# Driverless counterbalanced pallet stacker

**Who and why**
- Warehouses that run pallets between goods-in, floor stacks and racking on several shifts and can't staff the trucks.
- The truck takes a pallet off the floor or out of a rack, drives it across the hall and stacks it, with nobody aboard.

**What it must handle**
- Rated load 1,500 kg at a 600 mm load centre.
- Lift height 6,000 mm.
- Euro pallets, 1,200 x 800 x 144 mm with openings 100 mm high, picked up from the short side.
- Lift of at least 1,800 mm without the truck growing taller, for stacking under low beams.
- Lift speed with rated load at least 0.15 m/s.

**Where it works**
- Indoors, 5 to 40 °C, on smooth concrete with slopes up to 3 %.
- People walk in the same aisles: ISO 3691-4 applies.
- Long runs at 1.7 m/s. Moves at the rack may be slower.

**Limits**
- Height with forks down: 3,100 mm (doorways).
- Width: 1,050 mm.
- Length with forks: 3,250 mm.
- Mass without load: 3,600 kg (mezzanine floor).

**Energy**
- Eight hours of work between charges.
- Charges by itself at the site's floor contacts, 24 V and 200 A.

**Service**
- One fitter must be able to reach the drive, the lifting gear and the electrics without taking down the mast.
- The battery must come out without a crane.

**Volume and maker**
- 300 trucks a year.
- The maker is a steel fabricator and truck assembler. It has no foundry and no large press, and mould budgets stretch only to small parts.

# The design

**Keeping the steered wheel on the floor**

The load hangs outside the wheels, so balance comes first. I want the load axle close to the forks. Short wheel arms put it at y = 1,375, which is 145 mm behind the fork face and 745 mm from the load centre. The load's moment is 14.7 kN x 0.745 m = 11.0 kNm. I ask for at least 1.5 times that from the truck.

One steered and driven wheel stands on the centre line at y = 245, a wheelbase of 1,130 mm. Two driven wheels would stand wider, but they need two motors and two inverters, with no more weight to grip with. I take one wheel, and hang an anti-tip foot 12 mm above the floor under each front corner.

Ballast works best far from the load axle. Four flame-cut plates beside the drive unit weigh about 430 kg, with a lever of about 1.06 m. In the battery's place, 0.69 m from the axle, the same moment would take 660 kg. The battery goes there instead, across the truck, where it rolls out sideways. My estimate is 16.2 kN on the drive wheel when empty: 16.2 x 1.13 = 18.3 kNm, or 1.67 times the load's moment. Laden, (18.3 - 11.0) / 1.13 leaves 6.5 kN on it.

That light wheel is also the only braked one. Braking with the hood in front presses it down; braking with the forks in front lifts it. So the truck makes its long runs hood first at 1.7 m/s and backs under loads at 0.3 m/s.

Rolling resistance of 2 % and a 3 % slope on 4.7 t need 2.3 kN, or 293 Nm at the 127 mm wheel radius. The drive gives 225 Nm rated and 650 Nm peak, so slopes are climbed on short-time torque. They also use about 0.35 of the wheel's laden weight as grip, so the truck must start gently there. Turning the wheel on the spot takes about 0.6 x 16.2 kN x 25 mm = 243 Nm. The steering gives 240 Nm rated and 400 Nm peak, through a 40:1 gear motor and an 18 to 90 tooth pair.

The traction motor stands upright on a 25 mm drive plate and doesn't swivel, so its heavy cables never flex. The gearbox hangs below in a four-point slewing bearing. The bearing's seat and the pilot bores of motor, steering and angle encoder are milled in one set-up, because the gear mesh depends on them.

**Six metres out of a doorway's height**

The fork tops go from 50 to 6,050 mm. A two-stage mast would need rails that reach half that travel above the upper roller's lowest place, plus 70 mm of overlap: 3,000 + 545 + 70 = 3,615 mm from the floor, over the 3,100 allowed. Three stages do it with 2,525 mm rails. The carriage first climbs 2,000 mm inside the inner stage; then the middle and inner stages rise 2,000 mm each.

The rails are rolled channels, 180 x 50 x 18, sawn and welded to laser-cut ties. The middle and inner stages each run on four rollers, 400 mm apart in height; the carriage's four are 350 apart. With 1,500 kg on the forks the couple at the outer stage is about 19 kNm, which puts 19 / 0.4 / 2 = 24 kN on each roller. Two rails have a section modulus of 363 cm³, so they see about 52 MPa. Bronze pads on the stub ends take side loads and are shimmed to 0.5 mm of play, since rolled channel varies.

Two leaf chains per lift double the rams' travel. A main chain carries 10.2 kN against a breaking load of 66.7 kN, a factor of 6.5. Each main sheave's pin lies in a cheek on both sides, drilled in line after welding; a welded cantilever pin would put its weld at the highest stress. If the main chains are set wrong, the chain bar meets two legs 10 mm past full lift, and two horns 10 mm below its lowest place.

**Oil that picks its own order**

The main rams lift the middle stage once and all else twice: (2 x 2,075 + 300) kg x 9.81 = 43.7 kN. Two 45 mm rams need 137 bar for that, under a working pressure of 160. Two of 40 mm would need 174. The central free-lift ram carries 2 x 1,760 kg and about 50 kg of its own, or 35 kN; at 70 mm it needs 91 bar, plus about 8 for its long hose. It therefore always moves first, without a sequence valve. Empty, it is 15 bar against 45.

I choose displacement cylinders. Oil stands on both sides of a piston that only guides and stops the ram, so the pressure seal sits in the gland, where it can be changed from above, and the bore can't rust behind a vent. The rams sweep 10.2 L from a tank filled with 17.5. A pump of 22 L/min moves the forks at 0.19 m/s in free lift. Oil comes down only through two seated valves in series, or by a hand valve. Every cylinder port has a hose-burst insert.

The mast hose and both flat cables end on sprung sliders. These take up 50 mm of slack and pay out 80 as the chains stretch.

**Power, sensing and wiring**

A 24 V, 620 Ah battery holds 14.9 kWh, or 1.9 kW on average over eight hours. Charging cables are 70 mm², because 200 A flow in them for hours at up to 40 °C. Four safety scanners hang head down and scan 65 mm above the floor, just under the chassis at 78: one in front, one at each side, and one between the wheel arms, which reports through the left one. A stop opens the contactor, drops the brake and shuts the lowering and holding valves. The navigation scanner sits highest, to see over the hall's traffic; a boom carries an obstacle scanner and a camera out over the hood.

**What 300 a year allows**

Plate is laser-cut, drilled in jigs and welded. The skirt and the side frames' front ends are rolled. A pressed steel hood would need a large press, so the hood and its panel are vacuum-formed ABS with draft and generous radii. Only lamp corners, button cups, spot housing, camera pod and boom nose are injection-moulded. The tank is rotation-moulded. Forks, wheel drive, pump, valves, rollers and all electronics but one small board are bought.

The chassis gets ballast, wheels, wheel drive and skirt, then pump, traction motor and inverters. The mast is built aside, set on two dowels and bolted on. Forks, tower, tank and sensors follow, then the battery, side panels and hood. For service the hood loses two screws and is lifted 17 mm to free its hooks; a service loop lets it be moved before it is unplugged. With the skirt off, the wheel bolts and steering gears are open. The battery rolls out to the left by its eye.

**Against the brief**

- 1,500 kg at 600 mm: met at low lift by the estimated weights. Missed at 6 m, where the controller allows about 1,100 kg (an estimate, to be tested). For 1,500 kg up there, drive wheel and ballast must move away from the load axle; 3,250 - 2,715 = 535 mm are free, and what it takes has to be worked out. The model that follows still lacks this change, and can't be released without it.
- Lift 6,000 mm: met with empty forks, with 50 mm to spare. A main stroke of 1,975 mm would just do for empty forks, and miss by some millimetres laden, as forks, chains and tyres give. Main stroke and mast rails are 25 mm longer than that needs, which adds 2 x 25 = 50 mm at the forks; whether that covers the sag is to be measured under load.
- Lift without growing: met, 2,000 mm against 1,800; the carriage then reaches 2,786, just under the navigation scanner's 2,790.
- Lift speed: met by pump flow, 0.19 m/s at the slower stage against 0.15.
- 1.7 m/s: met hood first only, by 2,560 rpm / 20 x 0.798 m = 102 m a minute; on the level that takes 117 Nm of the 225 rated. Forks first, or with the forks above 300 mm, it is 0.3 m/s.
- 3 % slopes: to be tested, for grip when laden and for the motor's heat, as 293 Nm is over the rated 225. The longest slope is still to be asked for.
- Height 2,790, width 930, length 2,715 mm: met, under 3,100, 1,050 and 3,250.
- Mass: estimated at 3.0 to 3.2 t, to be weighed.
- Euro pallets: met. The forks are 40 mm thick and 560 over their outer edges, the openings 100 high and 600 over theirs. At 1,350 long they would stand 150 out of the pallet's far side, and could lift or push the next pallet in a stack or rack. They are 1,150 long, and end 50 inside.
- Eight hours, charging at the contacts, and work at 5 to 40 °C: to be tested. The collector's sprung shoes end 37 mm above the floor, so the site's contacts must stand higher than that; I have to ask the buyer for their height.
- ISO 3691-4: to be tested, above all the view behind the truck, which the side scanners get only past the wheels. They can miss a person close behind a wheel, so the fourth safety scanner looks out between the wheel arms, from y = 1,345. Its line of sight past the tyres meets the truck's outer edge at 1,345 + 465 x 124 / 316 = 1,527, or 52 mm behind the wheels, and from there it guards the full width while the forks are above its beam. Lowered, their shanks stand in the beam, 180 to 280 mm from the centre line, and hide the truck's outer edge from 1,345 + 465 x 135 / 280 = 1,569 to 1,345 + 465 x 175 / 180 = 1,797. A person there can still be missed while the truck backs under a pallet on the floor. Before release that strip needs a further safety sensor at the end of each wheel arm, which isn't in the model yet. The rear scanner's view past lowered forks is to be tested. The laden stop from 1.7 m/s is open too: at the controller's 0.35 m/s² it takes 1.7² / (2 x 0.35) = 4.1 m, and the front scanner's protective field must be shown to reach further.
- Service by one fitter: to be tested. The mast stays on, but the skirt weighs about 35 kg and needs a trolley, and the pipes at the mast's foot are hard to reach.
- Battery change without a crane: met, with a roller table beside the truck.
- Maker: no foundry or large press is needed. The hood's forming tool and the tank's mould aren't small, and have to be priced against the mould budget.

Two more weak spots are the drive tyre and the balance. Braking while empty puts about 20 kN on the tyre, and a 2,000 kg grade takes only 19.6. I take one for 2,250 kg, which carries the 22 kN its gearbox takes; its grip is to be tested. The balance holds only in a narrow band of weights, so every added kilogram on the mast has to be counted. Each truck is weighed at the drive wheel before it lifts a load: with this wheelbase 1.5 x 11.0 / 1.13 = 14.6 kN is the least at low lift, and the test at 6 m may ask for more.

design.py (build123d, millimetres) builds the pieces and their assembly, and ends with product, the parts list, where each made piece names the folder of its shop programs. Its other words: bodies: what moves as one, the first standing still; joins: how the copies of a body hold; joints: a tree, each at 0 in the pose drawn; stops: copies that meet at the end of a range; couples: gears, screws, belts and cables; rolls: how it runs on the floor; springs: their two ends; cables: drawn only; order: each copy with the way it comes from, and how far; show: about six seconds of the product at work; along: threaded on before the wire is fixed; carries: the load of its use; yearly: how many are made in a year; spec: the ratings, loads, sizes and flows of such a product; drives: what moves each axis; tools: tool points with their payload; unit: two parts of one bought reducer or screw. Part 1 of 6:

FILE: design.py
"""Driverless counterbalanced stacker: 1,500 kg at 600 mm, three-stage mast, lift 6,000 mm.

x runs across the truck, y from the hood toward the fork tips, z up from the floor.
"""
import math
from functools import cache

from build123d import *


# Chassis
HALF, FRAME_T, GROUND, DECK_Z, SILL_Z = 450, 10, 78, 1192, 262
INSIDE = HALF - FRAME_T
SKIRT_R, CORNER_R, CORNER_Y, SKIRT_TOP, CORNER_TOP, SEAM = 1600, 100, 117, 605, 548, 0.1
SKIRT_ANGLE = math.degrees(math.asin((HALF - CORNER_R) / (SKIRT_R - CORNER_R)))
SKIRT_Y = CORNER_Y + (SKIRT_R - CORNER_R) * math.cos(math.radians(SKIRT_ANGLE))
PLATE_T, HEAVY_T = 20, 25
BULKHEAD_Y, BAY_END, BAY_TOP = 505, 850, 1150
BAY_Y = BULKHEAD_Y + PLATE_T
DRIVE_PLATE_Z = 400
DRIVE_TOP = DRIVE_PLATE_Z + HEAVY_T
FRONT_WAY, LOOM_WAY, HOSE_WAY = (-170, 60), (-50, 468), (210, 472)
ARM_Y, ARM_KNEE, ARM_END, ARM_TOP, ARM_NOSE, ARM_COVER_T = 555, 1235, 1408, 260, 238, 15
TOE_TOP, TOE_BOTTOM = 193, 12
POST_SLOT_AT, POST_SLOT = (509, 1140), (36, 10)
ARM_SCREWS = [(600, 183), (1143, 183)]
HATCH_SCREWS, HATCH_RINGS, HATCH_T = [(182, 195), (407, 195)], [(247, 279), (299, 279)], 2
STAY_X, STAY_Y, STAY_TOP = 366, 900, 1370
MAST_BOLTS = [(1065, 1240), (1065, 1320)]
FOOT_BOLTS = [(x, 900) for x in (-310, -130, 130, 310)]
GUARD_HALF, GUARD_TOP, GUARD_T = 128, 130, 5
FRONT_SCANNER_Y, REAR_SCANNER_Y, SIDE_SCANNER, SCANNER_Z = 18, 1345, (375, 690), GUARD_TOP - GUARD_T
SCANNER_EARS, SCANNER_H, SCANNER_BASE = [(-61, 20), (61, 20)], 80, 44
SCAN_Z, BEAM_SLOT = SCANNER_Z - 60, (200, 20)  # the scanners hang head down and look out 60 below their seats
SHOE_Z, SHOE_HALF, SHOE_WEB, SHOE_END, SHOE_SCREWS = 36, 50, 55, 100, [(-30, 82), (30, 82)]
SKIRT_GAP, SKIRT_CLEAR = 3, 4  # the skirt's open seams to the side frames, and its room in front of the drive plate
LUG_ANGLE, LUG_SIZE, LUG_SCREW, LUG_HOLE = 11, (50, 165, 12), 140, 17  # the skirt's lugs, in degrees round it; they float by 3.5 on their M10 screws
LUG_SHIM, LUG_STEP, LUG_WASHER = 4, (203, 115), (10.5, 28, 4)  # the lower lugs are shimmed to a step in the ballast
LOW_BALLAST_T, HIGH_BALLAST_T, BALLAST_Z, BALLAST_TOP, BEAD = 200, 80, 90, 590, 10
LOW_BALLAST_BOLTS, HIGH_BALLAST_BOLTS, BALLAST_BOLT_X = (150, 340), (475, 550), (340, 365)
FOOT_AT, FOOT_GAP = (380, 228), 12
LID_TOP, LID_T, DOOR_T = 1253, 6, 2
DOOR_SCREWS = [(425, 580), (425, 800)]
DOOR_PINS, DOOR_PEG, DOOR_PIN_SIZE = [(430, 570), (430, 805)], (425, 690), (8, 16)
BATTERY, BATTERY_Y, POST_AT, POST_Y = (790, 290, 750), (BAY_Y + BAY_END) / 2, 322, 55
BED_BAR, BED_HALF, BED_SCREW_X, BED_AXLE = (770, 20, 28), 118, 300, 17  # the battery's roller bed
BED_ROLLER, BED_SPINDLE, BED_ROLLERS_X = 30, 12, [120 * k for k in range(-3, 4)]
BATTERY_Z = SILL_Z + BED_AXLE + BED_ROLLER / 2
GUIDE_SIZE, GUIDE_Z, GUIDE_MITRE, BATTERY_STOP = (800, 15, 40), (395, 950), 60, (40, 90, 50)
CABLE_WINDOW = (105, 250, 1080, 1172, 20)
BATTERY_STOP_SCREWS, CHARGE_WAY, CHARGE_WAY_HALF = [(417, BATTERY_Y - 23), (417, BATTERY_Y + 23)], (414, 615), 20
TOWER_SCREWS = [(405, 380), (405, 470)]

# Wheels, drive and steering
DRIVE_Y, DRIVE_R, LOAD_Y, LOAD_R, LOAD_X, TYRE_W = 245, 127, 1375, 100, 366, 100
CHEEK_X, CHEEK_Y, CHEEK_END, CHEEK_TOP, WHEEL_PIN_D, KEEPER_R = (302, 430), 1237, LOAD_Y + 50, 215, 40, 32
MODULE, RING_TEETH, PINION_TEETH, BACKLASH, GEAR_Z, GEAR_FACE = 4, 90, 18, 0.3, 327, 30
PINION_ANGLE, PINION_REACH = 45, MODULE * (RING_TEETH + PINION_TEETH) / 2
PINION_AT, ENCODER_AT = ((PINION_REACH * math.cos(math.radians(a)), DRIVE_Y + PINION_REACH * math.sin(math.radians(a))) for a in (PINION_ANGLE, -PINION_ANGLE))
PINION_BORE, PINION_HUB, PINION_FACE, PINION_LENGTH, KEY_W, KEY_REACH = 25, 50, 34, 54, 8, 15.8
SLEW_OUTER_PCD, SLEW_INNER_PCD, MOTOR_PCD, STEER_PCD, WHEEL_PCD, BRAKE_PCD = 270, 195, 220, 112, 100, 140
MOTOR_H, BRAKE_H, STEER_H, LAY_X, SPUR_RATIO, BEVEL_RATIO = 300, 60, 220, -100, 4, 5
SLEW_D, SLEW_SEAT, RING_BORE, MOTOR_PILOT, STEER_PILOT, PILOT_PLAY, SEAT_PLAY = 300, 3, 160, 130, 90, 0.04, 0.2  # the pilots that centre the drive line
PINION_WASHER = (10.5, 30, 2.5)
ENCODER_SHAFT, ENCODER_H, MEASURING_HUB, MEASURING_FACE, MEASURING_LENGTH = 12, 70, 32, 20, 36

# Mast: each stage lies STEP inside and STAGGER ahead of the one before
RAIL_DEPTH, RAIL_FLANGE, RAIL_WALL, RAIL_Z, RAIL_LENGTH = 180, 50, 18, 90, 2525
MAST_X, MAST_Y, STEP, STAGGER = 340, 1040, 54, 30
STAGE_X = [MAST_X - k * STEP for k in range(4)]
STAGE_Y = [MAST_Y + k * STAGGER for k in range(3)]
MAST_TOP = RAIL_Z + RAIL_LENGTH
MAIN_STROKE, FREE_STROKE, FREE_RAISED = 2000, 1000, 30
STAGE_ROLLERS, CARRIAGE_ROLLERS = (145, 545), (230, 580)  # at full lift a stage's upper rollers have 70 of rail left
STAGE_OVERRUN = 10  # past full lift, the chain bar meets the legs of the stop cheeks, and under its lowest place the horns of the middle tie
STOP_HORN_XS, STOP_HORN_W, STOP_HORN_FILLET = (-85, 165), 30, 10  # the left horn stands inside the flat cable, the right one outside the pipe
ROLLER_D, ROLLER_BORE, ROLLER_W, STUB_COLLAR, STUB_LENGTH, STUB_SPIGOT, PAD_T = 143.6, 55, 26, 2, 34.3, 40, 1.2  # rollers are picked by grade and pads shimmed to 0.5 of play
TOP_PAD_AT, TOP_PAD, TOP_PAD_STEM = (RAIL_DEPTH - RAIL_WALL / 2, RAIL_LENGTH - 20), (16, STEP - RAIL_FLANGE - 0.5), (10, 8)
MAST_DOWELS, MAST_DOWEL = [(-220, 900), (220, 900)], (16, 40)
MAST_FOOT_Z, TIE_H, MIDDLE_TIE_Z, INNER_TIE_Z = 100, 120, 100, (230, 1160, 2440)
BAND_Y, BAND_Z, BAND_H, BAND_T, BAND_R = 850, 1413, 135, 10, 80
MAST_HEAD_LOW, MAST_HEAD_HIGH = (880, 2270), (818, 2560)
RAIL_HOLES = [(1070, 1938), (1070, 2069), (1070, 2206), (1182, 2002), (1190, 2441), (1190, 2536)]
GUSSET_SLOT_AT, GUSSET_SLOT, HEAD_SLOT_DROP, HEAD_SLOT = (1043, 2575), (137, 12), 30, (600, 20)
BUFFER_Z, BUFFER_SIZE, BUFFER_STUD = 1015, (30, 50), 16
MAIN_AT, FREE_Y = (285, 970), 1185
# Displacement cylinders: oil stands on both sides of the piston, which only guides and stops the ram, so they draw no more oil than their rams sweep
MAIN = dict(rod=45, bore=55, tube=65, thread=64, head=80, stroke=MAIN_STROKE, piston=115, ram=2272)
FREE = dict(rod=70, bore=80, tube=90, thread=88, head=105, stroke=FREE_STROKE, piston=150, ram=1095)
RELIEF_BAR = 175  # the working pressure is 160
BASE_H, BASE_SPIGOT, PORT_Z, PORT_SEAT = 70, 8, 47, 4
GLAND_NOSE, GLAND_THREAD, GLAND_FLANGE, SLEEVE_LAP, SLEEVE_ROOM = 30, 30, 15, 20, 25  # lap and room keep the sleeve's weld 45 from the gland
GLAND_SEAT = SLEEVE_LAP + SLEEVE_ROOM
SLEEVE_H, THREAD_RELIEF, BARREL_SEAT, FIT_PLAY = GLAND_SEAT + GLAND_NOSE + GLAND_THREAD, 5, 0.5, 0.04  # a barrel's end is ground 0.5 deep for its sleeve
BLEED_Z, BLEED_FACE, BLEED_SEAL = GLAND_SEAT - 6, (20, 1.5), (6.7, 11, 1)
MOUTH, SEAL_LEAD, LEAD_ANGLE = 1, 3, 30  # a sleeve's bore is so much wider than its barrel's; seals are led in over 3 at 30 degrees
LEAD_DEPTH = SEAL_LEAD * math.tan(math.radians(LEAD_ANGLE))
MAIN_Z, FREE_Z = MAST_FOOT_Z + HEAVY_T, INNER_TIE_Z[0]
MAIN_CLAMP_Z, FREE_CLAMP_Z, CLAMP_EAR, CLAMP_SPAN = 2175, INNER_TIE_Z[1] + TIE_H - PLATE_T - 15, 30, (42, 58)  # the free lift saddle has a fillet above and below
SHEAVE_R, SHEAVE_W, CHAIN_LINE, CABLE_LINE, SHEAVE_SEAT, SHEAVE_BEARING = 53, 56, 17, 43, 38.5, (30, 55, 34)
SHEAVE_RIM, RIM_GAP = 62, 3  # the gap over a sheave's rim is too narrow for its chain or cable
MAIN_SHEAVE, FREE_SHEAVE_X, CROSSHEAD_SEAT = (232, 1002, MAST_TOP - HEAVY_T - SHEAVE_RIM - RIM_GAP), 78, 22
SHEAVE_CHEEK_X, STOP_CHEEK_X, STOP_CHEEK_T, SHEAVE_FLOAT = STAGE_X[1] - RAIL_FLANGE, 172, 15, 0.5  # the cheeks' faces on both sides of a main sheave
SHEAVE_PIN_HEAD, SHEAVE_KEEPER_R, PIN_PLAY = (58, 4), 22, 0.25
FREE_RAM_Z = FREE_Z + BASE_H + BASE_SPIGOT + FREE["piston"] + FREE_RAISED
FREE_SHEAVE_Z = FREE_RAM_Z + FREE["ram"] + CROSSHEAD_SEAT
MAIN_CHAIN_X, MAIN_CABLE_X = MAIN_SHEAVE[0] - CHAIN_LINE, MAIN_SHEAVE[0] - CABLE_LINE
FREE_CHAIN_X, FREE_CABLE_X = FREE_SHEAVE_X + CHAIN_LINE, FREE_SHEAVE_X + CABLE_LINE
MAIN_REAR, MAIN_FRONT, FREE_REAR, FREE_FRONT = MAIN_SHEAVE[1] - SHEAVE_R, MAIN_SHEAVE[1] + SHEAVE_R, FREE_Y - SHEAVE_R, FREE_Y + SHEAVE_R
HOSE_D, PULLEY_R, PULLEY_RIM, PULLEY_W, PULLEY_HUB_W, PULLEY_CHEEK_T = 17, 85, 97, 28, 32, 15  # DN10 mast hose, SAE 100R18, least bend radius 76
PULLEY_X, PULLEY_Y, PULLEY_Z = 120, MAIN_FRONT - PULLEY_R, MAST_TOP - HEAVY_T - PULLEY_RIM - RIM_GAP  # the middle stage's head keeps the hose in the groove
HOSE_REAR, UNION_D, UNION_ENDS, FLAT_CABLE = PULLEY_Y - PULLEY_R, 18, (30, 50), (14, 5)
KEEPER_SIZE, KEEPER_X, KEEPER_LIFT = (2 * (FREE_SHEAVE_X + SHEAVE_W), 50, 6), 52, 40
KEEPER_SEAT = SHEAVE_RIM + RIM_GAP - KEEPER_LIFT
# The mast hose and both flat cables end on sprung sliders, which take up 50 of slack and pay out 80 as the chains stretch and wear
TAKE_UP, PAY_OUT, ROD_D, ROD_OFFSET, ROD_WASHER, SLIDER_W, SLIDER_BUSH, STOP_TUBE = 50, 80, 16, 34, (8.4, 24, 2), 30, 18, (20, 1.5)
SPRING = dict(wire=2.2, outer=28, active_coils=22, free_length=270, fitted_length=165)  # 0.63 N/mm: 35 N at the slack end, 66 as fitted, 117 paid out
SLIDER_DROP = SPRING["fitted_length"]
ROD_LENGTH = SLIDER_DROP + HEAVY_T + TAKE_UP
DECK_TOP, FEED_UNION_AT, FEED_BUSH_AT, RISER_Y, HOSE_HOLE = BAND_Z + BAND_H, (PULLEY_X - 2 * PULLEY_R, HOSE_REAR), (-90, 900), 990, 28  # the fixed ends of their slack loops
ANCHOR_STUD, ANCHOR_PROUD, ADJUSTER_STUD, ADJUSTER_PROUD, ANCHOR_PIN = 77, 22, 140, (85, 55), (4, 26)  # the adjusters take up 2 % of wear in the main and free lift chains
CHAIN_BAR_Z, CHAIN_BAR_Y, CHAIN_BAR_BOLTS, CARRIAGE_BAR_Z = 320, 1032, (-150, -90, 90, 150), 370
TONGUE_X, TONGUE_LENGTH, FOOT_TIE_H, BUSH_HOLE = 190, 22, 165, 22
STOP_X, STOP_SIZE, STOP_SCREWS, STOP_GAP = 165, (30, 80), (20, 60), 5
SUPPLY_AT, SUPPLY_SIZE, SUPPLY_SCREWS = (0, 970), 60, [(-20, -20), (20, 20)]
MAIN_WIRE_AT, FREE_WIRE_AT, WIRE_EARS, WIRE_OUT = (-120, 1015), (-112, FREE_Y + 92), [(0, -32), (0, 32)], 20

# Carriage and forks: bars and hooks as ISO 2328 class 2, 407 over the bars, lips 13 high, notches 16 wide.
# The carriage stays above the wheel arms, so the forks are ordered with a drop of 270, not the 76 of class 2A.
CARRIAGE_Y, CARRIAGE_HALF, CARRIAGE_Z, ISO_HEIGHT, ISO_LIP, ISO_NOTCH, BAR_T, BAR_H = 1440, 413, 340, 407, 13, 16, 15, 80
BAR_Y, CARRIAGE_TOP = CARRIAGE_Y + HEAVY_T, CARRIAGE_Z + ISO_HEIGHT
BAR_WELD = 10  # leg of the fillets between the bars and the plate, which the hooks pass
PLATE_LOW, PLATE_HIGH = CARRIAGE_Z + ISO_LIP + BAR_WELD + 2, CARRIAGE_TOP - ISO_LIP - BAR_WELD - 2
END_BAR_T, END_BAR_H, END_BAR_SCREWS = 12, 440, (420, 667)
FORK_X, FORK_W, FORK_T, FORK_LENGTH, FORK_Z, FORK_TIP, HOOK_H = 230, 100, 40, 1150, 70, 22, 45
FORK_BACK, HOOK_PLAY, FORK_TAPER = BAR_Y + BAR_T, 0.8, (20, 80)
LEAD_GROOVE, LEAD_OUT_Z, LEAD_WAY = (6, 8), 275, (100, 1412)  # for the tip sensors' leads
CAMERA_WAY = (-FREE_CABLE_X, 1340)  # the flat cable comes up here behind its clamp
FORK_END, LOAD_CENTRE = FORK_BACK + FORK_T + FORK_LENGTH, FORK_BACK + FORK_T + 600
CAMERA_EARS = [(-52, 0), (52, 0)]

# Hood: drawn in its own frame, x across, y up its raked rim, z out to the front
RAKE, RIM_Y, RIM_Z = 6.5, 174, 560
HOOD = Pos(0, RIM_Y, RIM_Z) * Rot(90 - RAKE, 0, 0)
HOOD_T, HOOD_BOTTOM, HOOD_TOP, HOOD_DRAFT, HOOD_SLOPE, HOOD_CROWN, HOOD_EDGE = 4, -10, 1356, 3, 19, 3800, 40
HOOD_ROWS = [(-100, 196, 414, 82), (275, 230, 406, 94), (650, 253, 399, 106), (1025, 267, 391, 119), (1400, 272, 384, 131)]  # height, nose, crease, end of the chamfer
RECESS_FLOOR, RECESS_HALF, RECESS_TOP, RECESS_DRAFT = 215, 203, 1166, 25
LEDGE = [(614, RECESS_FLOOR), (590, RECESS_FLOOR + 12), (240, RECESS_FLOOR)]  # under the panel: its foot, its lip, and where its ramp ends
PANEL_T, PANEL_BACK, PANEL_MID, PANEL_SIZE, PANEL_WELL = 4.4, 185, 888, (392, 542), (350, 514)
PANEL_FLOOR = PANEL_BACK + PANEL_T
HOOD_WINDOW = (PANEL_WELL[0] / 2 + 3, PANEL_WELL[1] / 2 + 3, 20, (0, PANEL_MID))  # half sizes, corner radius and centre
RIB_AT, RIB_T, PANEL_SCREW_X = (700, 1100), 10, 189
RIB_TIP, HOOK_T, HOOK_BAR, HOOK_FINGER, HOOK_LIFT = 183, 10, 20, (160, 172), 17
TRAY_X, TRAY_Y, TRAY_T, TRAY_SCREW_X, TRAY_SEAT, HOOD_PLUG_AT = (-160, 150), 252, 3, (-105, 100), -40, (92, 1560)
PANEL_SCREWS = [(s * PANEL_SCREW_X, v) for v in RIB_AT for s in (-1, 1)]
TOUCH_AT, TOUCH_SIZE, STATUS_AT, STATUS_SIZE = 1000, (210, 140), 780, (165, 118)
BUTTONS, RESET_AT, KEY_AT, STOP_AT, BUTTON_HOLE = [(x, 668) for x in (-78, -26, 26, 78)], (138, 668), (-138, 775), (138, 775), 22.5
CAP_T, CAP_SCREW, HEADLAMP_AT, HEADLAMP_SIZE = 4.2, (7.8, 592), (11.7, 616), (120, 36, 20)  # places as degrees round the skirt and height; a lamp tapers outward

# Tower and sensor head
SKIN_T, POST_T, BACK_T, BASE_T = 3, 6, 6, 10
POST_X, TOWER_Z = HALF - SKIN_T - POST_T, DECK_Z + BASE_T
CREASE, BROW, HEAD_END = (336, 1975), (437, 2280), 646
HEAD_Z, HEAD_PLATE_T = BROW[1], 10
HEAD_PLATE_Z = HEAD_Z - SKIN_T - HEAD_PLATE_T
BACK_LOW, BACK_HIGH = 515, 665
BACK_LINE = [(BACK_LOW, TOWER_Z), (BACK_LOW, 1500), (BACK_HIGH, 1625), (BACK_HIGH, 2150), (HEAD_END - 3, HEAD_Z - SKIN_T)]
SKIN_SCREWS = [(301, 1227), (476, 1231), (466, 1302), (322, 1512), (463, 1526), (382, 1547), (380, 1734), (423, 1886), (522, 1900), (619, 2144), (497, 2224)]
CUP_AT, CUP_SIZE, CUP_DEPTH, CUP_WALL, CUP_EARS, CUP_BUTTONS = (526, 1763), (116, 222), 44, 4, [(0, -122), (0, 122)], (-65, 5, 62)
SLOPE = Plane((0, *CREASE), x_dir=(1, 0, 0), z_dir=(0, CREASE[1] - BROW[1], BROW[0] - CREASE[0]))
SPOT_AT, SPOT_SIZE, SPOT_DEPTH, SPOT_STUDS = (-305, 164), (150, 138), 80, [(-90, 0), (90, 0)]
SPOT_DIP, SPOT_PIVOT = 32, (25, 44)  # the lamp looks so many degrees down, at the floor 3 m ahead
BLANK_AT, BLANK_SIZE, BLANK_STUDS, KNOCK_OUT = (0, 208), (172, 150), [(-98, 0), (98, 0)], (64, 100)
ANTENNA_AT, BEACON_AT, SIDE_LAMP_AT = (-410, 475), (-235, 495), (405, 2000)
HORN_AT, HAND_SOCKET_AT = (-300, 1700), (330, 1700)
NAV_HALF, NAV_T, NAV_Y, NAV_Z = 105, 6, 268, 2648
NAV_FRONT = [(447, HEAD_Z + NAV_T), (332, 2370), (293, 2477), (230, 2516), (202, NAV_Z - NAV_T)]
NAV_SCREWS, NAV_CABLE = [(x, y) for x in (-70, 70) for y in (520, 590)], (0, 540)
NAV_EARS = [(x, y) for x in (-35, 35) for y in (0, 45)]
BOOM_X, BOOM_W, BOOM_Y, BOOM_END, BOOM_Z, BOOM_H, BOOM_T, NOSE_Y = 277, 330, 100, 595, 2364, 101, 4, 60
STAND_SCREWS, BOOM_SCREWS, BOOM_CABLE = [(BOOM_X + x, 485) for x in (-110, 110)], [(490, 2395), (490, 2440)], (BOOM_X, 485)
NOSE_HALF, CLINCH_HOLE = BOOM_W / 2 - 11, 8.7
BOOM_PLAY = 0.6  # on each side of the boom, until its screws draw the stand's legs in
STAND_HALF = BOOM_W / 2 + BOOM_PLAY + BOOM_T
NOSE_SCREWS, BOOM_SCANNER_Y = [(-135, 82), (135, 82)], 150
NOSE_PLAY = 1.5  # the nose slides in with so much room under the welded cover
POD_AT, POD_SIZE, POD_SCREWS = (85, 235), (140, 280, 84), [(0, -108), (0, 108)]
POD_WINDOW, CAMERA_TILT, CAMERA_AT = (47, 70), 50, (15, -56)  # the pod's camera looks so many degrees ahead of plumb, at the floor from 0.8 m ahead
BRACKET_W, BRACKET_FOOT, BRACKET_SCREWS, POD_CABLE, POD_WAY = 120, -68, [(-35, -54), (35, -54)], 45, 20
POD_SLOT_AT, POD_SLOT, STAND_HOLE_AT, NAV_HOLES = (-60, -38), (30, 10), (472, 2347), [(-25, 66), (25, 66)]
HEAD_SCREWS, HEAD_WAY = [(-410, 600), (-140, 600)], 40

# Hydraulics and electrics under the covers
PUMP_AT, PUMP_Z, PUMP_BOLTS = (-185, 405), 560, [(x, z) for x in (-235, -135) for z in (620, 800)]
PUMP_PILOT, PUMP_FLANGE = 82.55, [(53.2, 0), (-53.2, 0)]  # SAE A two-bolt flange
VALVE_AT, VALVE_SIZE, VALVE_PITCH, VALVE_SCREWS = (95, 740), (180, 80, 80), 40, [(-40, -28), (40, -28)]
G38, G38_PITCH = 16.66, 1.337  # G 3/8 ports
PORT, SPOT_FACE, PORT_FACE = [(G38, 13, G38_PITCH), (15.25, 17, "drill")], 1, 26  # ISO 1179-1, with its spot face
TANK_X, TANK_SIZE, TANK_WALL, STRAP_Z, STRAP_T, FOAM_T = -160, (480, 180, 290), 5, 1380, 2, 6
TANK_Y, STRAP_REACH = BACK_LOW - BACK_T - TANK_SIZE[1] / 2, TANK_SIZE[1] + FOAM_T * 2 / 3
TANK_OUTLET, TANK_FILTER, TANK_SWITCH, LOW_OIL = (-150, -30), (150, -20), (0, 30), 70  # of 17.5 L the rams draw 10.2, which leaves 94 of oil over the floor
TANK_FILLER = TANK_OUTLET  # the strainer goes in through it
TANK_HOLES, TANK_BUSH_WALL, LIP = (50, 31), 4, 2  # in the top and the floor; LIP is that of a grommet
OUTLET_D, OUTLET_FLANGE, OUTLET_GASKET = 30, 46, 2.5
STRAP_SCREWS = [(TANK_X + s * (TANK_SIZE[0] / 2 + 24), STRAP_Z) for s in (-1, 1)]
# Flanged units: place (x, z), size, and the spacing of their screws
INVERTERS, INVERTER_SIZE, INVERTER_EARS = [(-190, 1040), (0, 1040)], (165, 230, 100), (145, 210)
STEER_INVERTER_AT, STEER_INVERTER_SIZE, STEER_INVERTER_EARS = (180, 990), (120, 150, 55), (102, 132)
CONTACTOR_AT, FUSE_AT, PLUG_AT, CHARGE_SWITCH_AT, SMALL_EARS = (190, 1420), (330, 1420), (320, 1130), (200, 1125), [(-42, 0), (42, 0)]
COMPUTER_AT, COMPUTER_SIZE, COMPUTER_EARS = (-230, 2010), (230, 150, 70), (212, 100)
BOARD_AT, BOARD_SIZE, BOARD_T, BOARD_LIFT = (220, 2010), (140, 90), 1.6, 10
BOARD_HOLES = [(x, s * y) for x, y in ((-65, 40), (0, 32), (65, 40)) for s in (-1, 1)]
FAN_AT, FAN_EARS = (10, 2050), (105, 105)
BOARD_ROW, BOARD_SUPPLY, BOARD_INPUTS, BOARD_OUTPUTS, LOOM_Y = 34, -45, 22, (-50, -30, -10, 10, 30, 50), 243
DIN_Z, DIN_LENGTH, DIN_SCREWS, END_CLAMP = 1790, 440, (-200, 0, 200), (9.5, 50, 28)
DIN_UNITS = [(-140, 45, 110, 90), (-10, 135, 100, 115), (130, 85, 125, 110)]  # place, width, height and depth
CHARGER_EARS = [(-90, 0), (90, 0)]

PITCH = {3: 0.5, 4: 0.7, 5: 0.8, 6: 1, 8: 1.25, 10: 1.5, 12: 1.75, 16: 2, 20: 2.5, 24: 2, G38: G38_PITCH}  # M24 is the pistons' fine thread
CLEAR = {3: 3.4, 4: 4.5, 5: 5.5, 6: 6.6, 8: 9, 10: 11, 12: 13.5, 16: 17.5, 20: 22}
WALL, DRAFT = 3, 1.5  # of mouldings
SIDES, PRESS, WELD_PLAY, CLIP_GROOVE = (1, -1), 0.016, 0.25, 2.15  # interference of bearing seats, play of a welded spigot, groove of a 2 mm circlip
UP, DOWN = (Align.CENTER, Align.CENTER, Align.MIN), (Align.CENTER, Align.CENTER, Align.MAX)


# ---------------------------------------------------------------- places, sketches and holes
def on(way, level, points):
    """Places on a face that looks along way, at that level; points give the other two coordinates."""
    axis, sign = "xyz".index(way[1]), 1 if way[0] == "+" else -1
    normal = [sign * (k == axis) for k in range(3)]
    across = [(0, sign, 0), (-sign, 0, 0), (1, 0, 0)][axis]
    return [Plane((*p[:axis], level, *p[axis:]), x_dir=across, z_dir=normal).location for p in points]


def flanks(x, points):
    """Places that look outward on both sides of the truck."""
    return on("+x", x, points) + on("-x", -x, points)


def lifted(places, by):
    return [p * Pos(0, 0, by) for p in places]


def paired(points):
    return [(s * p[0], *p[1:]) for s in SIDES for p in points]


def about(centre, points):
    return [(centre[0] + a, centre[1] + b) for a, b in points]


def corners(size):
    return [(a * size[0] / 2, b * size[1] / 2) for a in (-1, 1) for b in (-1, 1)]


def circle_of(diameter, count, start=0):
    turns = [math.radians(start + 360 * k / count) for k in range(count)]
    return [(diameter / 2 * math.cos(a), diameter / 2 * math.sin(a)) for a in turns]


def on_skirt(angle, z, radius=SKIRT_R):
    """A place that looks out of the curved front."""
    return Pos(0, SKIRT_Y, z) * Rot(0, 0, angle) * Pos(0, -radius, 0) * Rot(90, 0, 0)


def rim_y(z):
    return RIM_Y + (z - RIM_Z) * math.tan(math.radians(RAKE))


def symmetric(half):
    """An outline from its right half."""
    return [*half, *((-p[0], *p[1:]) for p in reversed(half))]


def box_points(a0, a1, b0, b1, radius=0):
    return [(a0, b0, radius), (a1, b0, radius), (a1, b1, radius), (a0, b1, radius)]


def outline(points, plane=Plane.XY):
    """A sketch through points (a, b) or (a, b, corner radius)."""
    area = sum(p[0] * q[1] - q[0] * p[1] for p, q in zip(points, [*points[1:], points[0]]))
    with BuildSketch(plane) as sketch:
        Polygon(*[p[:2] for p in (points if area > 0 else points[::-1])], align=None)
        for p in points:
            if len(p) > 2 and p[2]:
                fillet(sketch.vertices().sort_by_distance((p[0], p[1], 0))[0], p[2])
    return sketch.sketch


def folded(line, t, r, plane):
    """The section of a bent sheet: its thickness t lies to the left of line, r is the inside radius."""
    spots = [Vector(*p) for p in line]
    lefts = [(b - a).normalized().rotate(Axis.Z, 90) for a, b in zip(spots, spots[1:])]
    near, far = [], []
    for spot, before, after in zip(spots, [lefts[0], *lefts], [*lefts, lefts[-1]]):
        turn, other = before.cross(after).Z, spot + (before + after) * (t / (1 + before.dot(after)))
        radii = (0, 0) if abs(turn) < 1e-6 else (r + t, r) if turn > 0 else (r, r + t)
        near.append((spot.X, spot.Y, radii[0]))
        far.append((other.X, other.Y, radii[1]))
    return outline(near + far[::-1], plane)


def turned(points):
    """Revolves a profile (radius, z) about z."""
    revolve(outline(points, Plane.XZ), Axis.Z)


def block(x0, x1, y0, y1, z0, z1, mode=Mode.ADD, radius=0):
    extrude(outline(box_points(x0, x1, y0, y1, radius), Plane.XY.offset(z0)), z1 - z0, mode=mode)


def disc(d, z0, z1, at=(0, 0), mode=Mode.ADD):
    with Locations((*at, z0)):
        Cylinder(d / 2, z1 - z0, align=UP, mode=mode)


def holes(places, d, depth=None):
    """Through holes, or flat-bottomed ones of that depth."""
    with Locations(*places):
        if depth:
            Cylinder(d / 2, depth, align=DOWN, mode=Mode.SUBTRACT)
        else:
            Hole(d / 2)


def drilled(places, d, depth, point=118):
    """Blind holes that end in the drill's point."""
    with BuildPart(mode=Mode.PRIVATE) as tool:
        turned([(0, 0), (d / 2, 0), (d / 2, -depth), (0, -depth - d / 2 / math.tan(math.radians(point / 2)))])
    with Locations(*places):
        add(tool.part, mode=Mode.SUBTRACT)


def tapped(places, d, depth, pitch=None):
    """Blind threads, drilled three pitches deeper."""
    pitch = pitch or PITCH[d]
    holes(places, d, depth)
    drilled(places, round((d - pitch) * 20) / 20, depth + 3 * pitch)


def bored(bores):
    """Stepped holes, each as its places and its steps: diameter, depth, and "flat", "drill", "cone" (of 60 degrees), "ream" or the pitch of a thread."""
    for places, steps in bores:
        for d, depth, kind in steps:
            if kind in ("drill", "cone"):
                drilled(places, d, depth, 60 if kind == "cone" else 118)
            else:
                holes(places, d, depth)


def spot_faces(seats, d):
    return lifted(seats, SPOT_FACE), [(d, SPOT_FACE, "flat")]


def countersunk(places, d):
    with Locations(*places):
        CounterSinkHole(CLEAR[d] / 2, 1.12 * d + 0.06, counter_sink_angle=90)


def handed(side):
    """Turns the piece being built into the left one."""
    if side < 0:
        mirror(about=Plane.YZ, mode=Mode.REPLACE)


# ---------------------------------------------------------------- hood and control panel
def hood_section(row, inset):
    height, nose, crease, chamfer_end = row
    lean, radius = math.tan(math.radians(HOOD_DRAFT)), SKIRT_R + 5
    crease_z = nose - radius + math.sqrt(radius**2 - crease**2)
    side = [(crease, crease_z), (HALF - chamfer_end * lean, chamfer_end), (HALF + 80 * lean, -80)]
    with BuildSketch(Plane.XZ.offset(-height)) as sketch:
        with BuildLine():
            Polyline(*symmetric(side))
            ThreePointArc((-crease, crease_z), (0, nose), (crease, crease_z))
        make_face()
        fillet(sketch.vertices().group_by(Axis.Y)[-1], 50)
        fillet([v for v in sketch.vertices() if abs(v.Y - chamfer_end) < 0.01], 70)
        if inset:
            offset(amount=-inset, kind=Kind.INTERSECTION)
    return sketch.sketch


@cache
def hood_form(inset):
    """The solid that lies inset inside the hood's skin; it runs on past the rim and the lower edge."""
    crown = Pos(0, HOOD_TOP, 0) * Rot(HOOD_SLOPE, 0, 0) * Pos(0, -HOOD_CROWN, 0)
    with BuildPart() as body:
        loft([hood_section(row, inset) for row in HOOD_ROWS])
        with Locations(crown):
            Cylinder(HOOD_CROWN - inset, 3000, rotation=(0, 0, -90), mode=Mode.INTERSECT)
        top = body.faces().filter_by(GeomType.CYLINDER).sort_by(Axis.Y)[-1]
        fillet(top.edges().sort_by(Axis.Z)[1:], HOOD_EDGE - inset)
    return body.part


def hood_recess(inset):
    """The room for the control panel, which ends in a ledge and runs out downward."""
    grow, (foot, lip, end) = inset * math.tan(math.radians(45 - RECESS_DRAFT / 2)), LEDGE
    floor = box_points(-RECESS_HALF - grow, RECESS_HALF + grow, -300, RECESS_TOP + grow, 14 + grow)
    with BuildSketch() as ledge:
        add(outline([(3 * foot[0] - 2 * lip[0], 3 * foot[1] - 2 * lip[1]), (*lip, 15), (2 * end[0] - lip[0], 2 * end[1] - lip[1]), (0, PANEL_BACK - 20), (foot[0], PANEL_BACK - 20)]))
        if inset:
            offset(amount=-inset, kind=Kind.INTERSECTION)
    with BuildPart() as recess:
        extrude(outline(floor, Plane.XY.offset(RECESS_FLOOR - inset)), 80, taper=-RECESS_DRAFT)
        extrude(Plane.YZ * ledge.sketch, HALF, both=True, mode=Mode.SUBTRACT)
    return recess.part


@cache
def hood_body(inset):
    """The hood's form with its recess."""
    with BuildPart() as body:
        add(hood_form(inset))
        add(hood_recess(inset), mode=Mode.SUBTRACT)
        fillet(body.edges().sort_by_distance((0, *LEDGE[0]))[0], 10 + inset)
        fillet(body.edges().sort_by_distance((0, RECESS_TOP, RECESS_FLOOR))[0], 4 + inset)
        fillet(body.edges().sort_by_distance((0, RECESS_TOP + 20, RECESS_FLOOR + 40))[0], 12 - inset)
    return body.part


CAP_SCREWS = [on_skirt(s * CAP_SCREW[0], CAP_SCREW[1]) for s in SIDES]
CAPS = [on_skirt(s * HEADLAMP_AT[0], HEADLAMP_AT[1], SKIRT_R + 8) for s in SIDES]
HEADLAMPS = [p * Rot(0, 0, 90 - s * 82) for s, p in zip(SIDES, CAPS)]
SLEEVE_HOLE, SLEEVE_LENGTH, LEAD_HOLE = 9.5, 12.5, 10


def make_hood():
    with BuildPart() as hood:
        add(hood_body(0))
        block(-500, 500, HOOD_BOTTOM, 1500, 0, 400, Mode.INTERSECT)
        add(hood_body(HOOD_T), mode=Mode.SUBTRACT)
        half_w, half_h, radius, _centre = HOOD_WINDOW
        block(-half_w, half_w, PANEL_MID - half_h, PANEL_MID + half_h, RECESS_FLOOR - HOOD_T, RECESS_FLOOR, Mode.SUBTRACT, radius)
        holes(on("+z", RECESS_FLOOR, PANEL_SCREWS), 9)
        holes([HOOD.inverse() * p * Pos(0, 0, 20) for p in CAP_SCREWS], SLEEVE_HOLE, 30)
        holes([HOOD.inverse() * p * Pos(0, 0, 10) for p in HEADLAMPS], LEAD_HOLE, 30)
    return hood.part


def under_cap():
    """The hood's outside and the room behind its rim, seen from the right lamp corner."""
    with BuildPart() as body:
        add(CAPS[0].inverse() * HOOD * hood_form(-0.2))
        with Locations(CAPS[0].inverse() * HOOD):
            Box(1400, 600, 200, align=DOWN)
    return body.part


def lamp_outline(play=0, radius=0):
    length, inner, outer = (v / 2 + play for v in HEADLAMP_SIZE)
    return [(-length, -inner, radius), (length, -outer, radius), (length, outer, radius), (-length, inner, radius)]


def make_lamp_corner(side=1, drilled_hole=True):
    """The grey cap that is bonded on a lower corner of the hood; its origin is the headlamp's seat."""
    here = CAPS[0].inverse()
    with BuildPart() as cap:
        add(here * HOOD * hood_form(-CAP_T))
        extrude(outline([(-137, -49, 6), (76, -69, 60), (190, -69), (190, 39), (-125, 17, 14)], Plane.XY.offset(-190)), 200, taper=1, mode=Mode.INTERSECT)
        add(under_cap(), mode=Mode.SUBTRACT)
        extrude(outline(lamp_outline(0.3), Plane(here * HEADLAMPS[0])), 20, mode=Mode.SUBTRACT)
        holes([Pos()], LEAD_HOLE, 10)
        if drilled_hole:
            holes([here * CAP_SCREWS[0] * Pos(0, 0, 20)], SLEEVE_HOLE, 25)
        handed(side)
    return cap.part


def panel_body(inset):
    """The room in front of the control panel (inset = PANEL_T), or that and the panel (0)."""
    top, floor, draft = RECESS_FLOOR + inset, PANEL_BACK + inset, 8
    shrink = inset * math.tan(math.radians(45 - draft / 2)) + (RECESS_FLOOR - PANEL_BACK) * math.tan(math.radians(draft))
    with BuildPart() as body:
        with BuildSketch(Plane.XY.offset(floor)):
            RectangleRounded(PANEL_WELL[0] - 2 * shrink, PANEL_WELL[1] - 2 * shrink, 20 - shrink)
        extrude(amount=top - floor, taper=-draft)
        fillet(body.edges().group_by(Axis.Z)[0], 7 - inset)
        block(-260, 260, -340, 340, top, top + 10)
        fillet([e for e in body.edges().group_by(Axis.Z)[-3] if abs(e.center().X) < 200 and abs(e.center().Y) < 300], 3 + inset)
    return body.part


def display_screws(at, size):
    return about((0, at), corners((size[0] - 30, size[1] - 30)))


def make_control_panel():
    with BuildPart() as panel:
        with Locations((0, PANEL_MID)):
            add(panel_body(0))
            Box(*PANEL_SIZE, 2 * (RECESS_FLOOR + PANEL_T), mode=Mode.INTERSECT)
            add(panel_body(PANEL_T), mode=Mode.SUBTRACT)
        holes(on("+z", 0, PANEL_SCREWS), CLEAR[6])
        holes(on("+z", 0, [*BUTTONS, RESET_AT, KEY_AT, STOP_AT, (0, TOUCH_AT), (0, STATUS_AT)]), BUTTON_HOLE)
        holes(on("+z", 0, display_screws(TOUCH_AT, TOUCH_SIZE) + display_screws(STATUS_AT, STATUS_SIZE)), CLEAR[4])
    return panel.part


def make_hood_hook():
    """A rail behind the hood that takes the panel's screws; its two fingers drop into the ribs, and the hood hangs on them."""
    top, (back, front) = RECESS_FLOOR - HOOD_T, HOOK_FINGER
    with BuildPart() as hook:
        extrude(outline(box_points(RIB_AT[0] - 15, RIB_AT[1] + 25, top - HOOK_BAR, top), Plane.YZ), HOOK_T / 2, both=True)
        for rib in RIB_AT:
            seat, tip = rib + RIB_T / 2, rib + RIB_T / 2 + 2 - HOOK_LIFT
            finger = [(seat, top), (seat, front), (tip + 5, front), (tip, front - 3), (tip, back + 3), (tip + 5, back), (seat + 20, back, 8), (seat + 20, top)]
            extrude(outline(finger, Plane.YZ), HOOK_T / 2, both=True)
        tapped(on("+z", top, [(0, v) for v in RIB_AT]), 5, 11)
    return hook.part


# ---------------------------------------------------------------- tower
def cup_window(grow=0):
    (y, z), (w, h) = CUP_AT, CUP_SIZE
    return box_points(y - w / 2 - grow, y + w / 2 + grow, z - h / 2 - grow, z + h / 2 + grow, 10 + grow)


def make_tower_side():
    edge = [(rim_y(DECK_Z) + 1.5, DECK_Z + 1.5), (519, DECK_Z + 1.5), (519, 1400), (535, 1525, 70), (672, 1605, 30), (672, 2145), (HEAD_END, HEAD_Z, 6), BROW, CREASE, (rim_y(1825) + 1.5, 1825)]
    with BuildPart() as skin:
        extrude(outline(edge, Plane.YZ), SKIN_T / 2, both=True)
        extrude(outline(cup_window(-CUP_WALL), Plane.YZ), SKIN_T, both=True, mode=Mode.SUBTRACT)
        holes(on("+x", 0, SKIN_SCREWS), CLEAR[6])
    return skin.part


def make_tower_post():
    edge = [(257, TOWER_Z), *BACK_LINE[:2], (BACK_HIGH, 1627), BACK_LINE[3], (HEAD_END - 2, HEAD_PLATE_Z), (441, HEAD_PLATE_Z), (344, CREASE[1]), (344, 1840)]
    with BuildPart() as post:
        extrude(outline(edge, Plane.YZ), POST_T / 2, both=True)
        extrude(outline(cup_window(0.5), Plane.YZ), POST_T, both=True, mode=Mode.SUBTRACT)
        extrude(outline([(400, 1950, 20), (610, 1950, 20), (600, 2195, 20), (474, 2195, 20)], Plane.YZ), POST_T, both=True, mode=Mode.SUBTRACT)
        holes(on("+x", 0, SKIN_SCREWS), 6)
        holes(on("+x", 0, about(CUP_AT, CUP_EARS)), 4)
    return post.part


def make_tower_base():
    with BuildPart() as base:
        block(-POST_X - POST_T, POST_X + POST_T, TRAY_Y, BACK_LOW, 0, BASE_T)
        block(85, 340, 280, 490, 0, BASE_T, Mode.SUBTRACT, 12)
        holes(on("+z", 0, about((TANK_X, TANK_Y), [TANK_OUTLET])), 56)
        holes(on("+z", 0, paired(TOWER_SCREWS)), CLEAR[12])
        tapped(on("-y", TRAY_Y, [(x, BASE_T / 2) for x in TRAY_SCREW_X]), 5, 12)
    return base.part


SIDE_LAMP_SCREWS = paired([(SIDE_LAMP_AT[0], SIDE_LAMP_AT[1] + dz) for dz in (-55, 55)])
DIN_HOLES = [(x, DIN_Z) for x in DIN_SCREWS]


def make_tower_back():
    with BuildPart() as back:
        extrude(folded(BACK_LINE, BACK_T, 8, Plane.YZ), POST_X, both=True)
        holes(on("-y", 0, STRAP_SCREWS + about(CONTACTOR_AT, SMALL_EARS) + about(FUSE_AT, SMALL_EARS) + about(HORN_AT, SMALL_EARS)), 6)
        holes(on("-y", 0, about(COMPUTER_AT, corners(COMPUTER_EARS)) + DIN_HOLES), 5)
        holes(on("-y", 0, about(FAN_AT, corners(FAN_EARS))), 4)
        holes(on("-y", 0, about(BOARD_AT, BOARD_HOLES)), 3)
        holes(on("-y", 0, SIDE_LAMP_SCREWS), CLEAR[4])
        holes(on("-y", 0, [*paired([SIDE_LAMP_AT]), HORN_AT]), 12)
        holes(on("-y", 0, [HAND_SOCKET_AT]), BUTTON_HOLE)
        with BuildSketch(Plane.XZ.offset(-BACK_HIGH)):
            with Locations(FAN_AT), GridLocations(0, 14, 1, 7):
                SlotOverall(88, 8)
        extrude(amount=BACK_T, mode=Mode.SUBTRACT)
    return back.part


def make_panel_rib():
    (back, front), wing = HOOK_FINGER, PANEL_SCREW_X - 21
    with BuildPart() as rib:
        extrude(outline(symmetric([(POST_X, -65), (POST_X, -15), (250, -15, 20), (PANEL_SCREW_X + 19, RIB_TIP), (wing, RIB_TIP), (wing, -15, 15)]), Plane.XZ), RIB_T / 2, both=True)
        with Locations(*on("+y", 0, paired([(PANEL_SCREW_X, (back + front) / 2)]))):
            Box(HOOK_T + 2, front - back + 1, RIB_T, mode=Mode.SUBTRACT)
        holes(on("+y", 0, [(x, TRAY_SEAT) for x in TRAY_SCREW_X]), 5)
    return rib.part


RIB_TOP = HOOD * Pos(0, RIB_AT[1] + RIB_T / 2)
TRAY_SEATS = [RIB_TOP * p for p in on("+y", TRAY_T, [(x, TRAY_SEAT) for x in TRAY_SCREW_X])] + on("-y", TRAY_Y - TRAY_T, [(x, DECK_Z + BASE_T / 2) for x in TRAY_SCREW_X])


def make_loom_tray():
    """The leads that run down behind the hood are tied through its slots."""
    end = (RIB_TOP * Pos(0, 0, TRAY_SEAT - 20)).position
    knee = end.Z + (end.Y - TRAY_Y) * math.tan(math.radians(RAKE))
    with BuildPart() as tray:
        extrude(folded([(TRAY_Y, DECK_Z - 10), (TRAY_Y, knee), (end.Y, end.Z)], TRAY_T, 4, Plane.YZ.offset(TRAY_X[0])), TRAY_X[1] - TRAY_X[0])
        with BuildSketch(Plane.XZ.offset(-TRAY_Y)):
            with Locations((-55, 1430)), GridLocations(40, 170, 6, 3):
                SlotOverall(16, 5, rotation=90)
        extrude(amount=TRAY_T, mode=Mode.SUBTRACT)
        holes(TRAY_SEATS, CLEAR[5], TRAY_T)
        holes(on("-y", TRAY_Y - TRAY_T, about(HOOD_PLUG_AT, [(b, a) for a, b in SMALL_EARS])), 4, TRAY_T)
    return tray.part


def make_head_plate():
    with BuildPart() as plate:
        block(-POST_X - POST_T, POST_X + POST_T, 445, HEAD_END - 3 - BACK_T, 0, HEAD_PLATE_T)
        holes(on("+z", 0, NAV_SCREWS + STAND_SCREWS), 8)
        holes(on("+z", 0, HEAD_SCREWS), 6)
        holes(on("+z", 0, [ANTENNA_AT, BEACON_AT]), 10)
        holes(on("+z", 0, [NAV_CABLE, BOOM_CABLE]), HEAD_WAY)
    return plate.part


def make_head_cover():
    with BuildPart() as cover:
        extrude(folded([(HEAD_END, HEAD_Z), BROW, CREASE, (CREASE[0], 1850)], SKIN_T, 4, Plane.YZ), HALF - SKIN_T - 0.5, both=True)
        with BuildSketch(SLOPE):
            with Locations(SPOT_AT):
                RectangleRounded(*SPOT_SIZE, 25)
            with Locations(BLANK_AT):
                RectangleRounded(*BLANK_SIZE, 6)
        extrude(amount=-SKIN_T, mode=Mode.SUBTRACT)
        holes([SLOPE.location * Pos(*p) for p in about(SPOT_AT, SPOT_STUDS) + about(BLANK_AT, BLANK_STUDS)], 4, SKIN_T)
        holes(on("+z", HEAD_Z, NAV_SCREWS + STAND_SCREWS), CLEAR[8], SKIN_T)
        holes(on("+z", HEAD_Z, HEAD_SCREWS), CLEAR[6], SKIN_T)
        holes(on("+z", HEAD_Z, [ANTENNA_AT, BEACON_AT]), CLEAR[12], SKIN_T)
        holes(on("+z", HEAD_Z, [NAV_CABLE, BOOM_CABLE]), HEAD_WAY + 6, SKIN_T)
    return cover.part

def make_blanking_plate():
    with BuildPart() as plate:
        with BuildSketch():
            RectangleRounded(BLANK_SIZE[0] + 44, BLANK_SIZE[1] + 12, 6)
            with Locations(*paired([(KNOCK_OUT[0] / 2, -15)])):  # slits beside a knock-out
                SlotOverall(KNOCK_OUT[1], SKIN_T, rotation=90, mode=Mode.SUBTRACT)
        extrude(amount=-SKIN_T)
        holes(on("+z", 0, BLANK_STUDS), CLEAR[4])
    return plate.part


def tub(size, radius, top, bottom, edge, inset=0):
    """A drafted solid that narrows from top to bottom, with a rounded floor; inset gives the room inside a wall."""
    with BuildPart() as body:
        with BuildSketch(Plane((0, 0, top), x_dir=(1, 0, 0), z_dir=(0, 0, -1))) as rim:
            RectangleRounded(size[0] - 2 * inset, size[1] - 2 * inset, radius - inset)
        extrude(rim.sketch, top - bottom - inset, taper=DRAFT)
        fillet(body.edges().group_by(Axis.Z)[0], edge - inset)
    return body.part


SPOT_TUB = ((SPOT_SIZE[0] + 2 * WALL, SPOT_SIZE[1] + 2 * WALL), 28, 0, -SPOT_DEPTH - WALL, 6)
CUP_TUB, CUP_EAR_Z = (CUP_SIZE, 10, -POST_T, -CUP_DEPTH - CUP_WALL, 6), -POST_T - CUP_WALL


def spot_body():
    with BuildPart() as body:
        add(tub(*SPOT_TUB))
        block(-100, 100, -14, 14, -WALL, 0, radius=8)
    return body.part


def make_spot_housing():
    with BuildPart() as cup:
        add(spot_body())
        add(tub(*SPOT_TUB, WALL), mode=Mode.SUBTRACT)
        holes(on("+z", 0, SPOT_STUDS + paired([(30, 0)])), CLEAR[4])
        holes(on("+z", 0, [(0, 0)]), 12)
    return cup.part


def cup_body():
    with BuildPart() as body:
        add(tub(*CUP_TUB))
        block(-30, 30, -CUP_SIZE[1] / 2 - 20, CUP_SIZE[1] / 2 + 20, CUP_EAR_Z, -POST_T, radius=8)
    return body.part


def make_button_cup():
    """Black recess in a tower side, with a stop button and two lit buttons."""
    with BuildPart() as cup:
        add(cup_body())
        with BuildSketch(Plane.XY.offset(-POST_T)):
            RectangleRounded(*CUP_SIZE, CUP_TUB[1])
        extrude(amount=POST_T - 0.2, taper=DRAFT)
        add(tub(*CUP_TUB[:2], 0, *CUP_TUB[3:], CUP_WALL), mode=Mode.SUBTRACT)
        holes(on("+z", 0, CUP_EARS), CLEAR[4])
        holes(on("+z", 0, [(0, v) for v in CUP_BUTTONS]), BUTTON_HOLE)
    return cup.part


# ---------------------------------------------------------------- sensor head
def make_nav_foot():
    with BuildPart() as foot:
        block(-NAV_HALF, NAV_HALF, 441, 615, 0, NAV_T, radius=3)
        holes(on("+z", 0, NAV_SCREWS), CLEAR[8])
        holes(on("+z", 0, [NAV_CABLE]), HEAD_WAY + 6)
    return foot.part


def make_nav_side():
    front = [(y - 2, z) for y, z in NAV_FRONT]
    with BuildPart() as side:
        extrude(outline([*front, (240, NAV_Z - NAV_T), (246, 2686, 8), (386, 2686, 12), (415, 2480, 40), (565, HEAD_Z + NAV_T)], Plane.YZ), NAV_T / 2, both=True)
        with BuildSketch(Plane.YZ):
            with Locations((285, 2612)):
                SlotOverall(36, 14, rotation=90)
        extrude(amount=NAV_T, both=True, mode=Mode.SUBTRACT)
        holes(on("+x", 0, [(268, 2555)]), 8)
    return side.part


NAV_FACE = Plane((0, *NAV_FRONT[3]), x_dir=(1, 0, 0), z_dir=(0, NAV_FRONT[3][1] - NAV_FRONT[4][1], NAV_FRONT[4][0] - NAV_FRONT[3][0]))
FRONT_CAMERA = NAV_FACE.location * Pos(-62, 66) * Rot(0, 0, 90)


def make_nav_front():
    with BuildPart() as front:
        extrude(folded([tuple(NAV_FACE.from_local_coords((0, math.dist(*NAV_FRONT[3:]) - 1)))[1:], *NAV_FRONT[3::-1]], BOOM_T, 5, Plane.YZ), NAV_HALF - NAV_T, both=True)
        holes([FRONT_CAMERA * Pos(*p, 1) for p in CAMERA_EARS], 4, 6)
        holes([FRONT_CAMERA * Pos(0, 0, 1)], 16, 6)
        holes([NAV_FACE.location * Pos(*p, 1) for p in NAV_HOLES], 8, 6)
    return front.part


def make_nav_shelf():
    with BuildPart() as shelf:
        block(NAV_T - NAV_HALF, NAV_HALF - NAV_T, 200, 385, 0, NAV_T)
        holes(on("+z", 0, about((0, NAV_Y), NAV_EARS)), CLEAR[5])
        holes(on("+z", 0, [(0, NAV_Y + 30)]), 24)
    return shelf.part


def make_boom_stand():
    """Each leg steps forward to a strap beside the boom, and ends in a wider cap above it."""
    w, cap = STAND_HALF, BOOM_Z + BOOM_H
    edge = [(445, HEAD_Z), (525, HEAD_Z), (525, 2320), (502, 2345, 10), (502, cap, 3), (525, cap, 3), (525, 2505, 8), (388, 2505, 8), (388, cap, 3), (412, cap, 3), (412, 2355, 10), (445, 2330)]
    with BuildPart() as stand:
        extrude(folded([(-w, 2505), (-w, HEAD_Z), (w, HEAD_Z), (w, 2505)], BOOM_T, 5, Plane.XZ), -600)
        extrude(outline(edge, Plane.YZ), w, both=True, mode=Mode.INTERSECT)
        holes(on("+x", 0, BOOM_SCREWS), CLEAR[6])
        holes(on("+x", 0, [STAND_HOLE_AT]), 14)
        holes(on("+z", HEAD_Z, about((-BOOM_X, 0), STAND_SCREWS)), CLEAR[8])
        holes(on("+z", HEAD_Z, [(0, BOOM_CABLE[1])]), HEAD_WAY + 6)
    return stand.part


def make_boom_floor():
    w = BOOM_W / 2
    with BuildPart() as floor:
        block(-w, w, NOSE_Y - 8, BOOM_END, 0, BOOM_T, radius=3)
        holes(on("+z", 0, NOSE_SCREWS + about((0, BOOM_SCANNER_Y), paired([(10, 0)]))), CLEAR[4])
        holes(on("+z", 0, about(POD_AT, POD_SCREWS)), 4)
        holes(on("+z", 0, about(POD_AT, BRACKET_SCREWS)), 4)
        holes(on("+z", 0, about(POD_AT, [(0, POD_CABLE)])), POD_WAY)
        holes(on("+z", 0, [(0, BOOM_CABLE[1])]), HEAD_WAY)
    return floor.part


def make_boom_cover():
    w = BOOM_W / 2
    with BuildPart() as cover:
        extrude(folded([(w, BOOM_T), (w, BOOM_H), (-w, BOOM_H), (-w, BOOM_T)], BOOM_T, 5, Plane.XZ.offset(-BOOM_Y)), BOOM_Y - BOOM_END)
        extrude(outline(symmetric([(NOSE_HALF, NOSE_Y, 14), (NOSE_HALF, BOOM_Y)]), Plane.XY.offset(BOOM_H)), -BOOM_T)
        holes(on("+x", 0, about((0, -BOOM_Z), BOOM_SCREWS)), CLINCH_HOLE)
    return cover.part


def make_boom_end():
    w = BOOM_W / 2 - BOOM_T - SEAM
    with BuildPart() as end:
        extrude(outline([(-w, BOOM_T), (w, BOOM_T), (w, BOOM_H - BOOM_T - SEAM, 5), (-w, BOOM_H - BOOM_T - SEAM, 5)], Plane.XZ), BOOM_T)
    return end.part


NOSE_SIZE, NOSE_TOP = (2 * NOSE_HALF, 2 * (BOOM_Y - NOSE_Y)), BOOM_H - BOOM_T - NOSE_PLAY
NOSE_TUB = (NOSE_SIZE, 14, NOSE_TOP, BOOM_T, 4)


def nose_body():
    with BuildPart() as body:
        with Locations((0, BOOM_Y)):
            add(tub(*NOSE_TUB))
        split(bisect_by=Plane((0, BOOM_Y - 0.5, NOSE_TOP), z_dir=Vector(0, -1, 0).rotate(Axis.X, -DRAFT)))
    return body.part


def nose_window():
    with BuildPart() as window:
        extrude(outline(box_points(20 - NOSE_HALF, NOSE_HALF - 20, 27, 45, 6), Plane.XZ.offset(-NOSE_Y - 8)), 60)
    return window.part


def make_boom_nose():
    with BuildPart() as nose:
        add(nose_body())
        with Locations((0, BOOM_Y)):
            add(tub(*NOSE_TUB, WALL), mode=Mode.SUBTRACT)
        with Locations(*on("+z", BOOM_T + WALL, NOSE_SCREWS)):
            Cone(4.2, 3.9, 10, align=UP)
        add(nose_window(), mode=Mode.SUBTRACT)
        with Locations(*on("+z", BOOM_T, NOSE_SCREWS)):
            Cone(1.45, 1.65, WALL + 10, align=UP, mode=Mode.SUBTRACT)
    return nose.part


POD_TUB = (POD_SIZE[:2], 55, 0, -POD_SIZE[2], 20)


def pod_well(radius, floor):
    """A screw well that widens toward the pod's underside."""
    with BuildPart() as well:
        with Locations(*on("+z", floor, POD_SCREWS)):
            Cone(radius + POD_SIZE[2] * math.tan(math.radians(DRAFT)), radius, POD_SIZE[2], align=DOWN)
    return well.part


def pod_body():
    with BuildPart() as body:
        add(tub(*POD_TUB))
        add(pod_well(6, -WALL), mode=Mode.SUBTRACT)
    return body.part


def pod_slot():
    """The vent in the pod's outer side, run out to the edge of the mould."""
    with BuildPart() as slot:
        with BuildSketch(Plane.YZ):
            with Locations(POD_SLOT_AT):
                SlotOverall(*POD_SLOT, rotation=90)
        extrude(amount=POD_SIZE[0])
    return slot.part


def make_camera_pod():
    with BuildPart() as pod:
        add(pod_body())
        with BuildPart(mode=Mode.SUBTRACT):
            add(tub(*POD_TUB, WALL))
            add(pod_well(6 + WALL, 0), mode=Mode.SUBTRACT)
        holes(on("+z", 0, POD_SCREWS), CLEAR[4], WALL)
        block(-POD_WINDOW[0], POD_WINDOW[0], -POD_WINDOW[1], POD_WINDOW[1], -POD_SIZE[2], WALL - POD_SIZE[2], Mode.SUBTRACT, 15)
        add(pod_slot(), mode=Mode.SUBTRACT)
    return pod.part


POD_CAMERA = Pos(0, *CAMERA_AT) * Rot(180 - CAMERA_TILT, 0, 0)


def make_camera_bracket():
    """Hangs under the boom's floor, and aims the pod's camera over the hood at the truck's path."""
    end = (POD_CAMERA * Pos(0, -20)).position
    knee = end.Y + (end.Z + BOOM_T) / math.tan(math.radians(CAMERA_TILT))
    with BuildPart() as bracket:
        extrude(folded([(BRACKET_FOOT, -BOOM_T), (knee, -BOOM_T), (end.Y, end.Z)], BOOM_T, 5, Plane.YZ), BRACKET_W / 2, both=True)
        holes(on("+z", 0, BRACKET_SCREWS), CLEAR[4], BOOM_T)
        holes([POD_CAMERA * Pos(*p) for p in CAMERA_EARS], 4, BOOM_T)
        holes([POD_CAMERA], 16, BOOM_T)
    return bracket.part
